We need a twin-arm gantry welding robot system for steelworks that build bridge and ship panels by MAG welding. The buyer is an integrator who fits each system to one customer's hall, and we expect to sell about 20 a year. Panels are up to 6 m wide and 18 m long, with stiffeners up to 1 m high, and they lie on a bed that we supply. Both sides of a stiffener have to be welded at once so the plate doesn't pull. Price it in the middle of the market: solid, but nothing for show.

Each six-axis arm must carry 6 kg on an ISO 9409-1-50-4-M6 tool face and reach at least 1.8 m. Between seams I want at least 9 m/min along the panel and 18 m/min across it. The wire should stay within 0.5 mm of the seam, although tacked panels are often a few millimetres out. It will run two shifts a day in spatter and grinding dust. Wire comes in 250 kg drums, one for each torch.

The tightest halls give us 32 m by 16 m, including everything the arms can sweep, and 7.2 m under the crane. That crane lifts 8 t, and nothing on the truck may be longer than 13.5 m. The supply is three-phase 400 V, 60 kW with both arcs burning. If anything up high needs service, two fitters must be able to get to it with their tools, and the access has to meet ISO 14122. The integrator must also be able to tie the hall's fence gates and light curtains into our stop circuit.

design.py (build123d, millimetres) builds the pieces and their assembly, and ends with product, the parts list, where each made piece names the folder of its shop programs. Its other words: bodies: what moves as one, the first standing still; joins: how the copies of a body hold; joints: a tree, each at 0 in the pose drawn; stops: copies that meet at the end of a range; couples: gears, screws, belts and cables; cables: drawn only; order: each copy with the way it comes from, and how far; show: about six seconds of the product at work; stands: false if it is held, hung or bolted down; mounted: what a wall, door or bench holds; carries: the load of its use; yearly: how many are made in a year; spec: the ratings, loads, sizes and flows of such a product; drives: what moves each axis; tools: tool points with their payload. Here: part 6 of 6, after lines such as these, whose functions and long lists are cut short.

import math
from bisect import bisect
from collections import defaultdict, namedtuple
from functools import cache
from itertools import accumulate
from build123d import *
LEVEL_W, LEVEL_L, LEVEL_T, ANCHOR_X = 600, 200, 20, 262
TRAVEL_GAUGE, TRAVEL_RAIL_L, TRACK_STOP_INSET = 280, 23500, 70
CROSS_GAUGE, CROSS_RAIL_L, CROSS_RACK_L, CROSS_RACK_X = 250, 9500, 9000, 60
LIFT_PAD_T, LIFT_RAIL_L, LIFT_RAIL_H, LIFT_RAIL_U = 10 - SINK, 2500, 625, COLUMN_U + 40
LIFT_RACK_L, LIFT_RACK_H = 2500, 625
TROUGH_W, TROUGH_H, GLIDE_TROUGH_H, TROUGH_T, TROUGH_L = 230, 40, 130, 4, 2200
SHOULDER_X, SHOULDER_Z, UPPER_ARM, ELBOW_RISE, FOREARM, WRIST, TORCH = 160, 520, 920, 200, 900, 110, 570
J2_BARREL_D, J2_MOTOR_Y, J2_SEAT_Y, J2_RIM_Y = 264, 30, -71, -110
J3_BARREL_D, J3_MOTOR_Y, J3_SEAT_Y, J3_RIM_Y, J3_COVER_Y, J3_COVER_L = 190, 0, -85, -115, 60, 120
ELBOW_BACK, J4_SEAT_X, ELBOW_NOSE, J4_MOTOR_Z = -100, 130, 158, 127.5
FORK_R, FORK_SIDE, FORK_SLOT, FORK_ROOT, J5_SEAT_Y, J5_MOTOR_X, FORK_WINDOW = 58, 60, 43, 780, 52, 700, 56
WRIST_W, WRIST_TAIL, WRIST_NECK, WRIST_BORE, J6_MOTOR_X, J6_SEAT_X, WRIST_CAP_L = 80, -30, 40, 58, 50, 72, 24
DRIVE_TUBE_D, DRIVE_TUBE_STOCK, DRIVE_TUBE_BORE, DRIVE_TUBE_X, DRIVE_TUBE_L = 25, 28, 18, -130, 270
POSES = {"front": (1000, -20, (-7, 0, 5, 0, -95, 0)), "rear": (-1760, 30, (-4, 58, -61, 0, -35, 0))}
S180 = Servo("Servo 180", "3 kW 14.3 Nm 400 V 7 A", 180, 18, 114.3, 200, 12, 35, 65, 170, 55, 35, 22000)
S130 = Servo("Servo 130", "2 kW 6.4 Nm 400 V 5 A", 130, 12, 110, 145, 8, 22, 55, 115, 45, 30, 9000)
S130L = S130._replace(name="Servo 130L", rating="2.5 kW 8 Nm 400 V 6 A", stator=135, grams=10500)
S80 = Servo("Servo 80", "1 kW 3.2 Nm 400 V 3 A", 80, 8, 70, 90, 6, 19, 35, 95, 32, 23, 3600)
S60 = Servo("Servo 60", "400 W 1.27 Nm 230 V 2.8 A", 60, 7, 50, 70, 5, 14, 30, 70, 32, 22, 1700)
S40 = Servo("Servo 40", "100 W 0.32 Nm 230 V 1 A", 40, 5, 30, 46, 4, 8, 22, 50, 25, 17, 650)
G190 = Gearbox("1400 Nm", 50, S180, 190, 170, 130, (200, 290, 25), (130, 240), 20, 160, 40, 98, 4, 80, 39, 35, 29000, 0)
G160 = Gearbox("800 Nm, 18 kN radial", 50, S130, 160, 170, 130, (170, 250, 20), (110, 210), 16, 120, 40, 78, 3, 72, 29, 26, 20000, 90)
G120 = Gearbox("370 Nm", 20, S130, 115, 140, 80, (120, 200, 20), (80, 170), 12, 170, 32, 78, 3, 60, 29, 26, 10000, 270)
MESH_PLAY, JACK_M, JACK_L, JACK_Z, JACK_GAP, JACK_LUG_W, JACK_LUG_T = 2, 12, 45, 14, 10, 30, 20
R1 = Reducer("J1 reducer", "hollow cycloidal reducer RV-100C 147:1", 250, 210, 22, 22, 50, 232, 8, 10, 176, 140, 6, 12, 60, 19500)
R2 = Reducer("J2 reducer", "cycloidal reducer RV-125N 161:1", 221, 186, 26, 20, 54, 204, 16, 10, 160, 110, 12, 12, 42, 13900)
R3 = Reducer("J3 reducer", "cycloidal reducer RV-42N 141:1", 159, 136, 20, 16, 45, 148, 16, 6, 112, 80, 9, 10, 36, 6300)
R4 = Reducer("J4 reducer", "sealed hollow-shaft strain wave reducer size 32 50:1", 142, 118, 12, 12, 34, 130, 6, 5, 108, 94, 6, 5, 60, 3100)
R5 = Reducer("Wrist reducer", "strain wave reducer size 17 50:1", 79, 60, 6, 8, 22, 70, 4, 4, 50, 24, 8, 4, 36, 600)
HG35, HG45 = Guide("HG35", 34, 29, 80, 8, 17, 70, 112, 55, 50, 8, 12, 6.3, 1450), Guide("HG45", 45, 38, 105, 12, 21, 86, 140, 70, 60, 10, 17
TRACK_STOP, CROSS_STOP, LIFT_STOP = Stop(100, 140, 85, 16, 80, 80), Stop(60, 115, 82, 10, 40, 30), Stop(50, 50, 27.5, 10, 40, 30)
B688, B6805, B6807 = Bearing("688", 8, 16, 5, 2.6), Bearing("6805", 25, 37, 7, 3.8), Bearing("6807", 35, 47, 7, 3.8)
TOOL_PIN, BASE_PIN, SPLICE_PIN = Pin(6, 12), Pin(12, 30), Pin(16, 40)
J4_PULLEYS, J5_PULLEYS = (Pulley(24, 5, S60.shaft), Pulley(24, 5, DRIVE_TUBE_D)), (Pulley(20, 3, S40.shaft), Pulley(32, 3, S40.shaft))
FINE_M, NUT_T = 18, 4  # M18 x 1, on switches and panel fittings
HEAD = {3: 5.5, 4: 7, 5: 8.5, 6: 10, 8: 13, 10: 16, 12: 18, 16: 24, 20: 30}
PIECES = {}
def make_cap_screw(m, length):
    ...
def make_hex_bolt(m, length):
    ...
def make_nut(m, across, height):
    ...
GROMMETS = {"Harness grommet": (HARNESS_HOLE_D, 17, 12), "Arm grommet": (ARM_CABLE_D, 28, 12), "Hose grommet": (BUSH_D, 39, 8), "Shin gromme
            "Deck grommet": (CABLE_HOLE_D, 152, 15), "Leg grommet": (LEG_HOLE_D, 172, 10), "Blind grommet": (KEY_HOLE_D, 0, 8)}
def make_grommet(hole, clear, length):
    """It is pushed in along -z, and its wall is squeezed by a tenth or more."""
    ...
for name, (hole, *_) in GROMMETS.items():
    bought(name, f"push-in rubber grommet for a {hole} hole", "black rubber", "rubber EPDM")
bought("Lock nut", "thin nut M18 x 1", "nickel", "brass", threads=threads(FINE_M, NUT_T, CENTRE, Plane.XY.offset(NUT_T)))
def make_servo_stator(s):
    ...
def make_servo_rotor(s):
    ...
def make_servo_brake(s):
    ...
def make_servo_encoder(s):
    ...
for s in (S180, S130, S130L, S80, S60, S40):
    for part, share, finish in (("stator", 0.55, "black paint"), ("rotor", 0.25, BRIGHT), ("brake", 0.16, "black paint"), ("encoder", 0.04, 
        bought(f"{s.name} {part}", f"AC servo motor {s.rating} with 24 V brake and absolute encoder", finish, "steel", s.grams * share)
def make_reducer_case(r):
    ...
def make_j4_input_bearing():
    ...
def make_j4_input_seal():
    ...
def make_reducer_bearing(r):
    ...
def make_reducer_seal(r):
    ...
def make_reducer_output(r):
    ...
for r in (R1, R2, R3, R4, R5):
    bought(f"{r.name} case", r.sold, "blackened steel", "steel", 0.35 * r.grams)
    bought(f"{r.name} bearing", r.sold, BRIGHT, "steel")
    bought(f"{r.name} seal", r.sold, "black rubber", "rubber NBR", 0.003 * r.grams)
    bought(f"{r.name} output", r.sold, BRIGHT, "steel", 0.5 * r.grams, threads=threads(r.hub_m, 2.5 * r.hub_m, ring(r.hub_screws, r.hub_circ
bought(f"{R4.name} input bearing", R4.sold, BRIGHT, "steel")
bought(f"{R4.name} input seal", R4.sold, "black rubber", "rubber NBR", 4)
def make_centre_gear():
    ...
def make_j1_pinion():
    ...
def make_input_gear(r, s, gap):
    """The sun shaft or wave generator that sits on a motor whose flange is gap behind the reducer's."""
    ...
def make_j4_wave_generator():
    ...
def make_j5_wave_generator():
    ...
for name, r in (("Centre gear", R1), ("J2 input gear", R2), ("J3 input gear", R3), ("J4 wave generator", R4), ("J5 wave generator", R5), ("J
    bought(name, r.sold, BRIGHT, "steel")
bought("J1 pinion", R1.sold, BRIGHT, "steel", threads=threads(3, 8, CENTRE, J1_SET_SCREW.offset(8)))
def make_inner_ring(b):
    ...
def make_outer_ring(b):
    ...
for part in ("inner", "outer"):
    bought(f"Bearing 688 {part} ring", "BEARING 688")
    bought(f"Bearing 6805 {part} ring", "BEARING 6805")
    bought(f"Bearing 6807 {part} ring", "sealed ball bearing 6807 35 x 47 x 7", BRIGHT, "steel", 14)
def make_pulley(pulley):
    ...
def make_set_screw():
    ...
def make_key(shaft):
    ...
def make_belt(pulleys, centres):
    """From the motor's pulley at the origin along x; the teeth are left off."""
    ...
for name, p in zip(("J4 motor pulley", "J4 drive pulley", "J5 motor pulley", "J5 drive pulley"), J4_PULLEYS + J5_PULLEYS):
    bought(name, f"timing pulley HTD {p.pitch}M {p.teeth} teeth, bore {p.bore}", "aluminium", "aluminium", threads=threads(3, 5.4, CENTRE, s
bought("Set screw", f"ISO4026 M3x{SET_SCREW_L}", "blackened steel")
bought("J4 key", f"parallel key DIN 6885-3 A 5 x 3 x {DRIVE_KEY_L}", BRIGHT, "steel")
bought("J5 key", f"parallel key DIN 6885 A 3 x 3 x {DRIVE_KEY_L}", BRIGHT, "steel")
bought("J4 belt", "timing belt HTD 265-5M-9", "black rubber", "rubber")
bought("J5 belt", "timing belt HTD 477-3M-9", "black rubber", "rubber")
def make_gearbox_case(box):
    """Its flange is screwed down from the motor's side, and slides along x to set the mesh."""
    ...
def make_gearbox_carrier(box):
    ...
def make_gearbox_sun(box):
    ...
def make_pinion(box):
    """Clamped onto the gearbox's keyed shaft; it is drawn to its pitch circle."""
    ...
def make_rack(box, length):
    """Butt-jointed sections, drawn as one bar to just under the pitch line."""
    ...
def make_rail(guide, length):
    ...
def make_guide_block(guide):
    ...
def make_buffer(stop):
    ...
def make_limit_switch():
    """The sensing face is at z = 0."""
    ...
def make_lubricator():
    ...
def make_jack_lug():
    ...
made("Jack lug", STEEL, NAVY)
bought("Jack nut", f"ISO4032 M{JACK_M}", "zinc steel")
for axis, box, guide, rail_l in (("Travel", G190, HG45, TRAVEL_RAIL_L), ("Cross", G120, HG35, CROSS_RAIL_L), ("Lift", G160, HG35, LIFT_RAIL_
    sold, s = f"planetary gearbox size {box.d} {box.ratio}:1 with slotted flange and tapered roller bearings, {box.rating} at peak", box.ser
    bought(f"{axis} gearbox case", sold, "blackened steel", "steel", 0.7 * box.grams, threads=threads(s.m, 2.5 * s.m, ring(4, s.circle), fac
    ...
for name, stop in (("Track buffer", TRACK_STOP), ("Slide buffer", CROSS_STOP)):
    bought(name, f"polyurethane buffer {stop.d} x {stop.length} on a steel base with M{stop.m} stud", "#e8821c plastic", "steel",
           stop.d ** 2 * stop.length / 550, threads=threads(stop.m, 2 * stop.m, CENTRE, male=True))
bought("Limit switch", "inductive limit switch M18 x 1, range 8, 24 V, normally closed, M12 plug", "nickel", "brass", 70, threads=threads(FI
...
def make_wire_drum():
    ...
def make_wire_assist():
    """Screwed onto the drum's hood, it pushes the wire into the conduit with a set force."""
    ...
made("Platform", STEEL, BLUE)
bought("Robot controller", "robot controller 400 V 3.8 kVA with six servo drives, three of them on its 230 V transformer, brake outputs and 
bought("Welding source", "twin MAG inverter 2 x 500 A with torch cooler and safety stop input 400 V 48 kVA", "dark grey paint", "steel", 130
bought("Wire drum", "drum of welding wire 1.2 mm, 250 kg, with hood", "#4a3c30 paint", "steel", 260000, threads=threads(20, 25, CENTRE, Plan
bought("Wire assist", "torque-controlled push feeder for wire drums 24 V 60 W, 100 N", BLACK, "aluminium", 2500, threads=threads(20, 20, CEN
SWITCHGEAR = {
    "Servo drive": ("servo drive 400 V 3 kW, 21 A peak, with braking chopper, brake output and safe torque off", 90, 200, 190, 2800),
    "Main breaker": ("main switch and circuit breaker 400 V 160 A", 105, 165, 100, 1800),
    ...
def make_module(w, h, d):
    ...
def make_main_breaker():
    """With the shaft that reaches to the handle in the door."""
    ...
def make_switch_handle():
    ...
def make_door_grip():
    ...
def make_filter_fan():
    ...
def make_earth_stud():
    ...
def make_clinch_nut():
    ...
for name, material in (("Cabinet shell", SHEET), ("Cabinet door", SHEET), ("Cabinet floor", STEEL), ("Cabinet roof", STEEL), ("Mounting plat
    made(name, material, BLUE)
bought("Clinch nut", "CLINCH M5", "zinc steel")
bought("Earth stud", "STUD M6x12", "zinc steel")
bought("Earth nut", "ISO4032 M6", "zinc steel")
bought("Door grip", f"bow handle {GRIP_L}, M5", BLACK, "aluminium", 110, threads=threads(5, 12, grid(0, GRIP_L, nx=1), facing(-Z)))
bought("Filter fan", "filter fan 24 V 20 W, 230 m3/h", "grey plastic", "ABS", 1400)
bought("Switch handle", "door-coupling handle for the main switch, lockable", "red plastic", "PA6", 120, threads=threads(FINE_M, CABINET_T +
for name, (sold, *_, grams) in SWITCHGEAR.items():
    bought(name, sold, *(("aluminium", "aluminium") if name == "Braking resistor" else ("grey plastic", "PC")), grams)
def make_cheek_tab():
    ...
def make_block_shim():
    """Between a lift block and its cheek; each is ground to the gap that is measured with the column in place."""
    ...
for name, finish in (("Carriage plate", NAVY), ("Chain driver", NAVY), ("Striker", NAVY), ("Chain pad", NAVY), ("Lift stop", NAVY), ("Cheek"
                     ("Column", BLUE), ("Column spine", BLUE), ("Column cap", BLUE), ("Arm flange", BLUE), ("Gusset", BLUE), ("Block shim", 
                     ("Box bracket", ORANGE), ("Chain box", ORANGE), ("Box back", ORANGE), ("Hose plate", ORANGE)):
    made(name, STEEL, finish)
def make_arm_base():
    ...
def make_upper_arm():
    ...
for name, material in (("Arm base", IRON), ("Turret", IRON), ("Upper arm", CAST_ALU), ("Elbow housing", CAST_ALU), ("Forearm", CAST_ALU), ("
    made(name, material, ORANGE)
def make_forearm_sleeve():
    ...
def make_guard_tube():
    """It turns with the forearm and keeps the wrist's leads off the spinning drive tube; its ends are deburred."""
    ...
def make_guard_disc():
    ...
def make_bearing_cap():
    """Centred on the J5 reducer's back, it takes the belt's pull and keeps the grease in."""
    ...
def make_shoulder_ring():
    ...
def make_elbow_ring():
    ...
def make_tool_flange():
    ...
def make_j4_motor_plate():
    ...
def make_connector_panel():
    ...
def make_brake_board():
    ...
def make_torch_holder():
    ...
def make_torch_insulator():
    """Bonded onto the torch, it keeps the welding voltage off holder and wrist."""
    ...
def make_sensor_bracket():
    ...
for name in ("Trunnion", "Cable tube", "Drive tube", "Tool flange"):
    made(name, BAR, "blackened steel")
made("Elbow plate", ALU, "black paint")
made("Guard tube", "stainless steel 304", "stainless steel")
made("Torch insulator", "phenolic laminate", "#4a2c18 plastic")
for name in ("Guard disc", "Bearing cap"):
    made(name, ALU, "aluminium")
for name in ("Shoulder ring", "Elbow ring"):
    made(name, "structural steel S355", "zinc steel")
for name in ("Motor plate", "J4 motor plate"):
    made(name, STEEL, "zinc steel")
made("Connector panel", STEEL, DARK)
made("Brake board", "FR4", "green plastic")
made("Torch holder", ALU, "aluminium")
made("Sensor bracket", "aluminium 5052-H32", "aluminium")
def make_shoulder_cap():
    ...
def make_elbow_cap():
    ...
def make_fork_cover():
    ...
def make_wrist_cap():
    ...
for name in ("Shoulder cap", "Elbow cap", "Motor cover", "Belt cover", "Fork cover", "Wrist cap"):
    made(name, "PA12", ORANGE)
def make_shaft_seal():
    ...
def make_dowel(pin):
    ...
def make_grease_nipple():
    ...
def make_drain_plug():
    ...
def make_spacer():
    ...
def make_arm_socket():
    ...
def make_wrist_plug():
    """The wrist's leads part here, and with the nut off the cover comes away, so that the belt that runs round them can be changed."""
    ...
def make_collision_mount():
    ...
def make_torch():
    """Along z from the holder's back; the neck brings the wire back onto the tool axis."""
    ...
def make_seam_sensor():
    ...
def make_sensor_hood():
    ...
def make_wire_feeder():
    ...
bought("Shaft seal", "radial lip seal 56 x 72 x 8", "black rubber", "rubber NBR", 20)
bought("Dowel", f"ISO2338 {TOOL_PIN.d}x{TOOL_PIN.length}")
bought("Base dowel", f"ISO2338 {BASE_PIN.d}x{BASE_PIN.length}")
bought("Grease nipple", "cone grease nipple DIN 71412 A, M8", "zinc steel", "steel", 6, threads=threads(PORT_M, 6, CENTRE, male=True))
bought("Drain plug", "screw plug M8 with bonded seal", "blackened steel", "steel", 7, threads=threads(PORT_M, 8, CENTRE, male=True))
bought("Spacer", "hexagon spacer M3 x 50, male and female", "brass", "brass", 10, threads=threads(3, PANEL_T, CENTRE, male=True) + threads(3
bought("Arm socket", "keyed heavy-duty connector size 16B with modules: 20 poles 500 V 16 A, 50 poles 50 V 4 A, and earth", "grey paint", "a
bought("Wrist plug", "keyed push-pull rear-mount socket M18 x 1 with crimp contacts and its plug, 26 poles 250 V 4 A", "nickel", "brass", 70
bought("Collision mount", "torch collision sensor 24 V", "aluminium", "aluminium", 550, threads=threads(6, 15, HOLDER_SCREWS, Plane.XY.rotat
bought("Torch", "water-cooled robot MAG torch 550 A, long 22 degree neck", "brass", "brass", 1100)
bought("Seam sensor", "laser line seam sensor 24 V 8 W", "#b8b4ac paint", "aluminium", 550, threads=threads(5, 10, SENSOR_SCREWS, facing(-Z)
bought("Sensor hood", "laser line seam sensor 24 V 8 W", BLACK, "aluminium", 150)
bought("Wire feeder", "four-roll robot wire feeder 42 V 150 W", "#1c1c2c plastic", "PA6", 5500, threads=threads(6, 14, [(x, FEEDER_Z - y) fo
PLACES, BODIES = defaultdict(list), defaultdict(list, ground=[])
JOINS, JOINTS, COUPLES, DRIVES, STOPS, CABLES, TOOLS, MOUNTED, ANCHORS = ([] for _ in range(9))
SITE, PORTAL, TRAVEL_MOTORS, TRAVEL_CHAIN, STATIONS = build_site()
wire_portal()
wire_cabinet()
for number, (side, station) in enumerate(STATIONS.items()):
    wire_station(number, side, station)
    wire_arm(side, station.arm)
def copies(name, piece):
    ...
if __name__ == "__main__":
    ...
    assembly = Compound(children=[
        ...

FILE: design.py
        *copies("Wrist cap", make_wrist_cap()),  # Wrist cap
        *copies("Fork cover", make_fork_cover()),  # Fork cover
        *copies("Arm base", make_arm_base()),  # Arm base
        *copies("Connector panel", make_connector_panel()),  # Connector panel
        *copies("Brake board", make_brake_board()),  # Brake board
        *copies("Upper arm", make_upper_arm()),  # Upper arm
        *copies("Shoulder cap", make_shoulder_cap()),  # Shoulder cap
        *copies("Elbow cap", make_elbow_cap()),  # Elbow cap
        *copies("Forearm sleeve", make_forearm_sleeve()),  # Forearm sleeve
        *copies("Tool flange", make_tool_flange()),  # Tool flange
        *copies("Torch holder", make_torch_holder()),  # Torch holder
        *copies("Sensor bracket", make_sensor_bracket()),  # Sensor bracket
        *copies("Glide trough", make_glide_trough()),  # Glide trough
        *copies("Track flange", make_track_flange()),  # Track flange
        *copies("Return bar", make_return_bar()),  # Return bar
        *copies("Jack lug", make_jack_lug()),  # Jack lug
        *copies("Step iron", make_step_iron()),  # Step iron
        *copies("Button pad", make_button_pad()),  # Button pad
        *copies("Gate post", make_gate_post()),  # Gate post
        *copies("Cheek tab", make_cheek_tab()),  # Cheek tab
        *copies("Block shim", make_block_shim()),  # Block shim
        *copies("J4 motor plate", make_j4_motor_plate()),  # J4 motor plate
        *copies("Guard disc", make_guard_disc()),  # Guard disc
        *copies("Guard tube", make_guard_tube()),  # Guard tube
        *copies("Bearing cap", make_bearing_cap()),  # Bearing cap
        *copies("Shoulder ring", make_shoulder_ring()),  # Shoulder ring
        *copies("Elbow ring", make_elbow_ring()),  # Elbow ring
        *copies("Torch insulator", make_torch_insulator()),  # Torch insulator
        *copies("Gate knee rail", make_tube(TUBES["Gate knee rail"])),  # Gate knee rail
        *copies("Gate top rail", make_tube(TUBES["Gate top rail"])),  # Gate top rail
        *copies("Foot stile", make_tube(TUBES["Foot stile"])),  # Foot stile
        *copies("Ladder pad", make_ladder_pad()),  # Ladder pad
        *copies("Ladder plate", make_ladder_plate()),  # Ladder plate
        *copies("Cage arm", make_tube(TUBES["Cage arm"])),  # Cage arm
        *copies("Cage bracket", make_tube(TUBES["Cage bracket"])),  # Cage bracket
        *copies("Upper strap", make_upper_strap()),  # Upper strap
        *copies("Side toe board", make_toe_board(TOE_BOARDS["Side toe board"])),  # Side toe board
        *copies("End toe board", make_toe_board(TOE_BOARDS["End toe board"])),  # End toe board
        *copies("Track buffer", make_buffer(TRACK_STOP)),  # Track buffer

        *copies("Anchor bolt", make_hex_bolt(20, LEVEL_T)),  # Anchor bolt
        *copies("Travel rack", make_rack(G190, TRAVEL_RAIL_L)),  # Travel rack
        *copies("Travel rail", make_rail(HG45, TRAVEL_RAIL_L)),  # Travel rail
        *copies("Travel block", make_guide_block(HG45)),  # Travel block
        *copies("Travel gearbox case", make_gearbox_case(G190)),  # Travel gearbox case
        *copies("Travel gearbox carrier", make_gearbox_carrier(G190)),  # Travel gearbox carrier
        *copies("Travel gearbox sun", make_gearbox_sun(G190)),  # Travel gearbox sun
        *copies("Travel pinion", make_pinion(G190)),  # Travel pinion
        *copies("Servo 180 stator", make_servo_stator(S180)),  # Servo 180 stator
        *copies("Servo 180 rotor", make_servo_rotor(S180)),  # Servo 180 rotor
        *copies("Servo 180 brake", make_servo_brake(S180)),  # Servo 180 brake
        *copies("Servo 180 encoder", make_servo_encoder(S180)),  # Servo 180 encoder
        *copies("Limit switch", make_limit_switch()),  # Limit switch
        *copies("Lock nut", make_nut(FINE_M, 24, NUT_T)),  # Lock nut
        *copies("Lubricator", make_lubricator()),  # Lubricator
        *copies("Blind grommet", make_grommet(*GROMMETS["Blind grommet"])),  # Blind grommet
        *copies("Shin grommet", make_grommet(*GROMMETS["Shin grommet"])),  # Shin grommet
        *copies("Stop button", make_stop_button()),  # Stop button
        *copies("Leg grommet", make_grommet(*GROMMETS["Leg grommet"])),  # Leg grommet
        *copies("Cross rail", make_rail(HG35, CROSS_RAIL_L)),  # Cross rail
        *copies("Cross block", make_guide_block(HG35)),  # Cross block
        *copies("Cross rack", make_rack(G120, CROSS_RACK_L)),  # Cross rack
        *copies("Slide buffer", make_buffer(CROSS_STOP)),  # Slide buffer
        *copies("Deck grommet", make_grommet(*GROMMETS["Deck grommet"])),  # Deck grommet
        *copies("Robot controller", make_robot_controller()),  # Robot controller
        *copies("Wire drum", make_wire_drum()),  # Wire drum
        *copies("Welding source", make_welding_source()),  # Welding source
        *copies("Torch cleaner", make_torch_cleaner()),  # Torch cleaner
        *copies("Clinch nut", make_clinch_nut()),  # Clinch nut
        *copies("Servo drive", make_module(*SWITCHGEAR["Servo drive"][1:4])),  # Servo drive
        *copies("Main breaker", make_main_breaker()),  # Main breaker
        *copies("Contactor", make_module(*SWITCHGEAR["Contactor"][1:4])),  # Contactor
        *copies("Power supply", make_module(*SWITCHGEAR["Power supply"][1:4])),  # Power supply
        *copies("PLC", make_module(*SWITCHGEAR["PLC"][1:4])),  # PLC
        *copies("Earth block", make_module(*SWITCHGEAR["Earth block"][1:4])),  # Earth block
        *copies("Branch breakers", make_module(*SWITCHGEAR["Branch breakers"][1:4])),  # Branch breakers
        *copies("Earth stud", make_earth_stud()),  # Earth stud
        *copies("Earth nut", make_nut(6, HEAD[6], 5.2)),  # Earth nut
        *copies("Switch handle", make_switch_handle()),  # Switch handle
        *copies("Filter fan", make_filter_fan()),  # Filter fan
        *copies("Hose grommet", make_grommet(*GROMMETS["Hose grommet"])),  # Hose grommet
        *copies("Lift rail", make_rail(HG35, LIFT_RAIL_L)),  # Lift rail
        *copies("Lift block", make_guide_block(HG35)),  # Lift block
        *copies("Lift rack", make_rack(G160, LIFT_RACK_L)),  # Lift rack
        *copies("Lift gearbox case", make_gearbox_case(G160)),  # Lift gearbox case
        *copies("Lift gearbox carrier", make_gearbox_carrier(G160)),  # Lift gearbox carrier
        *copies("Lift gearbox sun", make_gearbox_sun(G160)),  # Lift gearbox sun
        *copies("Lift pinion", make_pinion(G160)),  # Lift pinion
        *copies("Servo 130 stator", make_servo_stator(S130)),  # Servo 130 stator
        *copies("Servo 130 rotor", make_servo_rotor(S130)),  # Servo 130 rotor
        *copies("Servo 130 brake", make_servo_brake(S130)),  # Servo 130 brake
        *copies("Servo 130 encoder", make_servo_encoder(S130)),  # Servo 130 encoder
        *copies("Cross gearbox case", make_gearbox_case(G120)),  # Cross gearbox case
        *copies("Cross gearbox carrier", make_gearbox_carrier(G120)),  # Cross gearbox carrier
        *copies("Cross gearbox sun", make_gearbox_sun(G120)),  # Cross gearbox sun
        *copies("Cross pinion", make_pinion(G120)),  # Cross pinion
        *copies("Front cross chain fixed run", make_chain_run(CHAINS["Front cross"], -1)),  # Front cross chain fixed run
        *copies("Front cross chain moving run", make_chain_run(CHAINS["Front cross"], 1)),  # Front cross chain moving run
        *copies("Front lift chain fixed run", make_chain_run(CHAINS["Front lift"], -1)),  # Front lift chain fixed run
        *copies("Front lift chain moving run", make_chain_run(CHAINS["Front lift"], 1)),  # Front lift chain moving run
        *copies("J1 reducer case", make_reducer_case(R1)),  # J1 reducer case
        *copies("J1 reducer bearing", make_reducer_bearing(R1)),  # J1 reducer bearing
        *copies("J1 reducer seal", make_reducer_seal(R1)),  # J1 reducer seal
        *copies("Centre gear", make_centre_gear()),  # Centre gear
        *copies("J1 reducer output", make_reducer_output(R1)),  # J1 reducer output
        *copies("J1 pinion", make_j1_pinion()),  # J1 pinion
        *copies("Set screw", make_set_screw()),  # Set screw
        *copies("J2 reducer case", make_reducer_case(R2)),  # J2 reducer case
        *copies("J2 reducer bearing", make_reducer_bearing(R2)),  # J2 reducer bearing
        *copies("J2 reducer seal", make_reducer_seal(R2)),  # J2 reducer seal
        *copies("J2 input gear", make_input_gear(R2, S130L, J2_MOTOR_Y - J2_SEAT_Y)),  # J2 input gear
        *copies("J2 reducer output", make_reducer_output(R2)),  # J2 reducer output
        *copies("Servo 130L stator", make_servo_stator(S130L)),  # Servo 130L stator
        *copies("Servo 130L rotor", make_servo_rotor(S130L)),  # Servo 130L rotor
        *copies("Servo 130L brake", make_servo_brake(S130L)),  # Servo 130L brake
        *copies("Servo 130L encoder", make_servo_encoder(S130L)),  # Servo 130L encoder
        *copies("J3 reducer case", make_reducer_case(R3)),  # J3 reducer case
        *copies("J3 reducer bearing", make_reducer_bearing(R3)),  # J3 reducer bearing
        *copies("J3 reducer seal", make_reducer_seal(R3)),  # J3 reducer seal
        *copies("J3 input gear", make_input_gear(R3, S80, J3_MOTOR_Y - J3_SEAT_Y)),  # J3 input gear
        *copies("J3 reducer output", make_reducer_output(R3)),  # J3 reducer output
        *copies("Servo 80 stator", make_servo_stator(S80)),  # Servo 80 stator
        *copies("Servo 80 rotor", make_servo_rotor(S80)),  # Servo 80 rotor
        *copies("Servo 80 brake", make_servo_brake(S80)),  # Servo 80 brake
        *copies("Servo 80 encoder", make_servo_encoder(S80)),  # Servo 80 encoder
        *copies("J4 reducer case", make_reducer_case(R4)),  # J4 reducer case
        *copies("J4 reducer bearing", make_reducer_bearing(R4)),  # J4 reducer bearing
        *copies("J4 reducer seal", make_reducer_seal(R4)),  # J4 reducer seal
        *copies("J4 wave generator", make_j4_wave_generator()),  # J4 wave generator
        *copies("J4 reducer output", make_reducer_output(R4)),  # J4 reducer output
        *copies("Bearing 6805 outer ring", make_outer_ring(B6805)),  # Bearing 6805 outer ring
        *copies("Bearing 6805 inner ring", make_inner_ring(B6805)),  # Bearing 6805 inner ring
        *copies("Harness grommet", make_grommet(*GROMMETS["Harness grommet"])),  # Harness grommet
        *copies("Servo 60 stator", make_servo_stator(S60)),  # Servo 60 stator
        *copies("Servo 60 rotor", make_servo_rotor(S60)),  # Servo 60 rotor
        *copies("Servo 60 brake", make_servo_brake(S60)),  # Servo 60 brake
        *copies("Servo 60 encoder", make_servo_encoder(S60)),  # Servo 60 encoder
        *copies("J4 motor pulley", make_pulley(J4_PULLEYS[0])),  # J4 motor pulley
        *copies("J4 drive pulley", make_pulley(J4_PULLEYS[1])),  # J4 drive pulley
        *copies("J4 belt", make_belt(J4_PULLEYS, ELBOW_RISE - J4_MOTOR_Z)),  # J4 belt
        *copies("Wrist plug", make_wrist_plug()),  # Wrist plug
        *copies("Wire feeder", make_wire_feeder()),  # Wire feeder
        *copies("Wrist reducer case", make_reducer_case(R5)),  # Wrist reducer case
        *copies("Wrist reducer bearing", make_reducer_bearing(R5)),  # Wrist reducer bearing
        *copies("Wrist reducer seal", make_reducer_seal(R5)),  # Wrist reducer seal
        *copies("J5 wave generator", make_j5_wave_generator()),  # J5 wave generator
        *copies("Wrist reducer output", make_reducer_output(R5)),  # Wrist reducer output
        *copies("Bearing 6807 outer ring", make_outer_ring(B6807)),  # Bearing 6807 outer ring
        *copies("Bearing 6807 inner ring", make_inner_ring(B6807)),  # Bearing 6807 inner ring
        *copies("Servo 40 stator", make_servo_stator(S40)),  # Servo 40 stator
        *copies("Servo 40 rotor", make_servo_rotor(S40)),  # Servo 40 rotor
        *copies("Servo 40 brake", make_servo_brake(S40)),  # Servo 40 brake
        *copies("Servo 40 encoder", make_servo_encoder(S40)),  # Servo 40 encoder
        *copies("J5 motor pulley", make_pulley(J5_PULLEYS[0])),  # J5 motor pulley
        *copies("J5 drive pulley", make_pulley(J5_PULLEYS[1])),  # J5 drive pulley
        *copies("J5 belt", make_belt(J5_PULLEYS, FOREARM - J5_MOTOR_X)),  # J5 belt
        *copies("J6 wave generator", make_input_gear(R5, S40, J6_SEAT_X - J6_MOTOR_X)),  # J6 wave generator
        *copies("Shaft seal", make_shaft_seal()),  # Shaft seal
        *copies("Arm socket", make_arm_socket()),  # Arm socket
        *copies("Spacer", make_spacer()),  # Spacer
        *copies("Arm grommet", make_grommet(*GROMMETS["Arm grommet"])),  # Arm grommet
        *copies("Dowel", make_dowel(TOOL_PIN)),  # Dowel
        *copies("Collision mount", make_collision_mount()),  # Collision mount
        *copies("Seam sensor", make_seam_sensor()),  # Seam sensor
        *copies("Sensor hood", make_sensor_hood()),  # Sensor hood
        *copies("Torch", make_torch()),  # Torch
        *copies("Rear cross chain fixed run", make_chain_run(CHAINS["Rear cross"], -1)),  # Rear cross chain fixed run
        *copies("Rear cross chain moving run", make_chain_run(CHAINS["Rear cross"], 1)),  # Rear cross chain moving run
        *copies("Rear lift chain fixed run", make_chain_run(CHAINS["Rear lift"], -1)),  # Rear lift chain fixed run
        *copies("Rear lift chain moving run", make_chain_run(CHAINS["Rear lift"], 1)),  # Rear lift chain moving run
        *copies("Chain support", make_chain_support()),  # Chain support
        *copies("Travel chain fixed run", make_chain_run(CHAINS["Travel"], -1)),  # Travel chain fixed run
        *copies("Travel chain moving run", make_chain_run(CHAINS["Travel"], 1)),  # Travel chain moving run
        *copies("Floor screw", make_hex_bolt(6, TROUGH_T + 6)),  # Floor screw
        *copies("Splice dowel", make_dowel(SPLICE_PIN)),  # Splice dowel
        *copies("Splice nut", make_nut(16, HEAD[16], 14.8)),  # Splice nut
        *copies("Jack nut", make_nut(JACK_M, HEAD[JACK_M], 10.8)),  # Jack nut
        *copies("Cable lug", make_cable_lug()),  # Cable lug
        *copies("Work clamp", make_work_clamp()),  # Work clamp
        *copies("Gate hinge", make_gate_hinge()),  # Gate hinge
        *copies("Gate leaf", make_gate_leaf()),  # Gate leaf
        *copies("Gate switch", make_gate_switch()),  # Gate switch
        *copies("Wire assist", make_wire_assist()),  # Wire assist
        *copies("Door grip", make_door_grip()),  # Door grip
        *copies("Axis breakers", make_module(*SWITCHGEAR["Axis breakers"][1:4])),  # Axis breakers
        *copies("Braking resistor", make_module(*SWITCHGEAR["Braking resistor"][1:4])),  # Braking resistor
        *copies("Base dowel", make_dowel(BASE_PIN)),  # Base dowel
        *copies("Grease nipple", make_grease_nipple()),  # Grease nipple
        *copies("Drain plug", make_drain_plug()),  # Drain plug
        *copies("J4 reducer input bearing", make_j4_input_bearing()),  # J4 reducer input bearing
        *copies("J4 reducer input seal", make_j4_input_seal()),  # J4 reducer input seal
        *copies("J4 key", make_key(DRIVE_TUBE_D)),  # J4 key
        *copies("J5 key", make_key(B688.bore)),  # J5 key
        *copies("Bearing 688 outer ring", make_outer_ring(B688)),  # Bearing 688 outer ring
        *copies("Bearing 688 inner ring", make_inner_ring(B688)),  # Bearing 688 inner ring
        *copies("Workpiece", make_workpiece()),  # Workpiece
        *copies("Cap screw M3x6", make_cap_screw(3, 6)),  # Cap screw M3x6
        *copies("Cap screw M4x10", make_cap_screw(4, 10)),  # Cap screw M4x10
        *copies("Cap screw M4x12", make_cap_screw(4, 12)),  # Cap screw M4x12
        *copies("Cap screw M4x14", make_cap_screw(4, 14)),  # Cap screw M4x14
        *copies("Cap screw M4x16", make_cap_screw(4, 16)),  # Cap screw M4x16
        *copies("Cap screw M4x25", make_cap_screw(4, 25)),  # Cap screw M4x25
        *copies("Cap screw M5x10", make_cap_screw(5, 10)),  # Cap screw M5x10
        *copies("Cap screw M5x12", make_cap_screw(5, 12)),  # Cap screw M5x12
        *copies("Cap screw M5x20", make_cap_screw(5, 20)),  # Cap screw M5x20
        *copies("Cap screw M5x25", make_cap_screw(5, 25)),  # Cap screw M5x25
        *copies("Cap screw M6x12", make_cap_screw(6, 12)),  # Cap screw M6x12
        *copies("Cap screw M6x16", make_cap_screw(6, 16)),  # Cap screw M6x16
        *copies("Cap screw M6x20", make_cap_screw(6, 20)),  # Cap screw M6x20
        *copies("Cap screw M6x30", make_cap_screw(6, 30)),  # Cap screw M6x30
        *copies("Cap screw M6x35", make_cap_screw(6, 35)),  # Cap screw M6x35
        *copies("Cap screw M8x12", make_cap_screw(8, 12)),  # Cap screw M8x12
        *copies("Cap screw M8x16", make_cap_screw(8, 16)),  # Cap screw M8x16
        *copies("Cap screw M8x25", make_cap_screw(8, 25)),  # Cap screw M8x25
        *copies("Cap screw M8x30", make_cap_screw(8, 30)),  # Cap screw M8x30
        *copies("Cap screw M8x35", make_cap_screw(8, 35)),  # Cap screw M8x35
        *copies("Cap screw M10x16", make_cap_screw(10, 16)),  # Cap screw M10x16
        *copies("Cap screw M10x35", make_cap_screw(10, 35)),  # Cap screw M10x35
        *copies("Cap screw M10x40", make_cap_screw(10, 40)),  # Cap screw M10x40
        *copies("Cap screw M10x45", make_cap_screw(10, 45)),  # Cap screw M10x45
        *copies("Cap screw M10x50", make_cap_screw(10, 50)),  # Cap screw M10x50
        *copies("Cap screw M12x40", make_cap_screw(12, 40)),  # Cap screw M12x40
        *copies("Cap screw M12x50", make_cap_screw(12, 50)),  # Cap screw M12x50
        *copies("Cap screw M16x40", make_cap_screw(16, 40)),  # Cap screw M16x40
        *copies("Cap screw M16x50", make_cap_screw(16, 50)),  # Cap screw M16x50
        *copies("Cap screw M20x50", make_cap_screw(20, 50)),  # Cap screw M20x50
        *copies("Hex bolt M12x20", make_hex_bolt(12, 20)),  # Hex bolt M12x20
        *copies("Hex bolt M12x45", make_hex_bolt(12, 45)),  # Hex bolt M12x45
        *copies("Hex bolt M16x40", make_hex_bolt(16, 40)),  # Hex bolt M16x40
        *copies("Hex bolt M16x45", make_hex_bolt(16, 45)),  # Hex bolt M16x45
        *copies("Hex bolt M16x60", make_hex_bolt(16, 60)),  # Hex bolt M16x60
        *copies("Hex bolt M20x45", make_hex_bolt(20, 45)),  # Hex bolt M20x45
        *copies("Hex bolt M20x55", make_hex_bolt(20, 55)),  # Hex bolt M20x55
    ])


def tree(joints, body="ground"):
    """The joints from the ground outward."""
    return [j for joint in joints if joint["on"] == body for j in (joint, *tree(joints, joint["moves"]))]


def both(moves):
    """A move of both stations."""
    return {f"{side} {joint}": value for (side, pose), hand in zip(POSES.items(), (1, -1)) for joint, value in moves(*pose, hand).items()}


product = {
    "name": "Twin-arm gantry welding robot",
    "yearly": 20,
    "pieces": PIECES,
    "bodies": BODIES,
    # Glue is retaining compound. All screws go in with threadlocker, and the reducers' and motors' flanges with flange sealant
    "joins": JOINS,
    "joints": tree(JOINTS),
    "stops": STOPS,
    "couples": COUPLES,
    "drives": DRIVES,
    "tools": TOOLS,
    # 400 V three-phase, 124 A at full load, four single cores of 50 mm2: hall isolator, travel chain, right leg, girder, main breaker (160 A), branch breakers.
    #   These feed the twin welding source (70 A on 100 A), the two robot controllers (6 A on 16 A each), the 24 V supply, and on 63 A
    #   the safety contactors (115 A), behind which an axis breaker each feeds the six gantry drives (7 A, 21 A peak).
    # Earth: the supply's core goes to the earth block, and a wire each from there to door and portal; every power lead has an earth core.
    # 24 V, 20 A: fused power supply in the cabinet, for PLC, safety relay, limit switches, lubricators, fan and torch cleaners, and from drive to drive for the gantry brakes.
    # Fieldbus: from the PLC through the six drives, and to both robot controllers and the welding source.
    # Travel, cross and lift servos: a drive each; one lead of 4 x 2.5 + 2 x 1 mm2 for motor and brake, and one for the encoder.
    #   A column that is lowered gives back 1 kW: each lift drive's chopper has a braking resistor (100 ohm, 7.5 A), whose cut-out stops
    #   the drive; one lead carries both. The small resistors inside the drives take the stops of travel and cross.
    # J1 to J6: drives and brake outputs of the robot controller; its power and signal cable run through cross and lift chain to the arm socket.
    #   The drives of J1 to J3 run on 400 V, those of J4 to J6 on 230 V (4.8 A) from the controller's transformer.
    #   Power leads go on from the socket, brake and encoder leads from the brake board, which holds the encoders' backup cell.
    # Limit switches, lubricators and torch cleaners: PLC inputs and outputs.
    # Five stop buttons and the gate switch: both channels of the safety relay. Its instant outputs go to the safety inputs of both robot
    #   controllers and of the welding source; its delayed ones to the drives' safe torque off and the contactors, and the brakes close.
    #   The hall's fence gates, light curtains and desk stop lie in series with them, on a screened two-channel line through the travel chain.
    #   It is reset only by key at a leg, so once the gate has been opened nothing moves until the fitter is down again.
    # 42 V, 2 x 500 A: welding source; current, gas, water, the feeder's supply and the lines of seam sensor and collision mount run in one hose
    #   to each feeder, and singly in the chains; the torch cable and the sensor lead go on from there. The wire is pushed from its drum through
    #   a roller conduit by an assist feeder, which has 24 V from the robot controller.
    #   Weld return: two clamps and leads of 95 mm2 from each workpiece, and all nine bed beams, go to the return bar (2000 mm2 of steel, under 1 V);
    #   three cables of 95 mm2 go on from there through the travel chain, so that no current passes the bearings.
    # Shielding gas for the welding source and air at 6 bar for the torch cleaners come from the hall through the travel chain.
    "cables": CABLES,
    "order": SITE.steps,
    "stands": False,
    "mounted": MOUNTED + ANCHORS,  # bed beams, glide troughs and chain stands are clamped to the floor; their clamps aren't drawn
    "carries": [{"on": ["Deck plate-1"], "newtons": 2000}, *({"on": [f"Arm flange-{k}"], "newtons": 1000} for k in (1, 2))],  # two fitters; 100 kg of gear on top of each arm's own weight
    "show": [
        {"move": both(lambda x, lift, j, hand: {"cross": 450 * hand - x, "J1": 90 * hand - j[0], "J2": 10 - j[1], "J3": 10 - j[2], "J4": 40, "J6": 90}), "seconds": 1.2},
        {"move": both(lambda x, lift, j, hand: {"lift": -1251 - lift, "J2": 25 - j[1], "J3": -15 - j[2], "J4": 0, "J5": -55 - j[4]}), "seconds": 1.2},
        {"move": both(lambda x, lift, j, hand: {"cross": 112 * hand - x}), "seconds": 0.5},
        {"move": {"travel": -1500}, "seconds": 2.2, "steady": True},
        {"move": both(lambda x, lift, j, hand: {"cross": 600 * hand - x}), "seconds": 0.5},
        {"move": {"travel": 0, **both(lambda x, lift, j, hand: dict.fromkeys(("cross", "lift", "J1", "J2", "J3", "J5", "J6"), 0))}, "seconds": 1.4},
    ],
    "spec": {
        "grams": 30000000,  # an estimate: 14 t that travel, 16 t of tracks and bed
        "volts": 400,
        "watts": 60000,
        "mates": [["Tool flange-1", "PCD 50"], ["Tool flange-2", "PCD 50"]],
    },
}
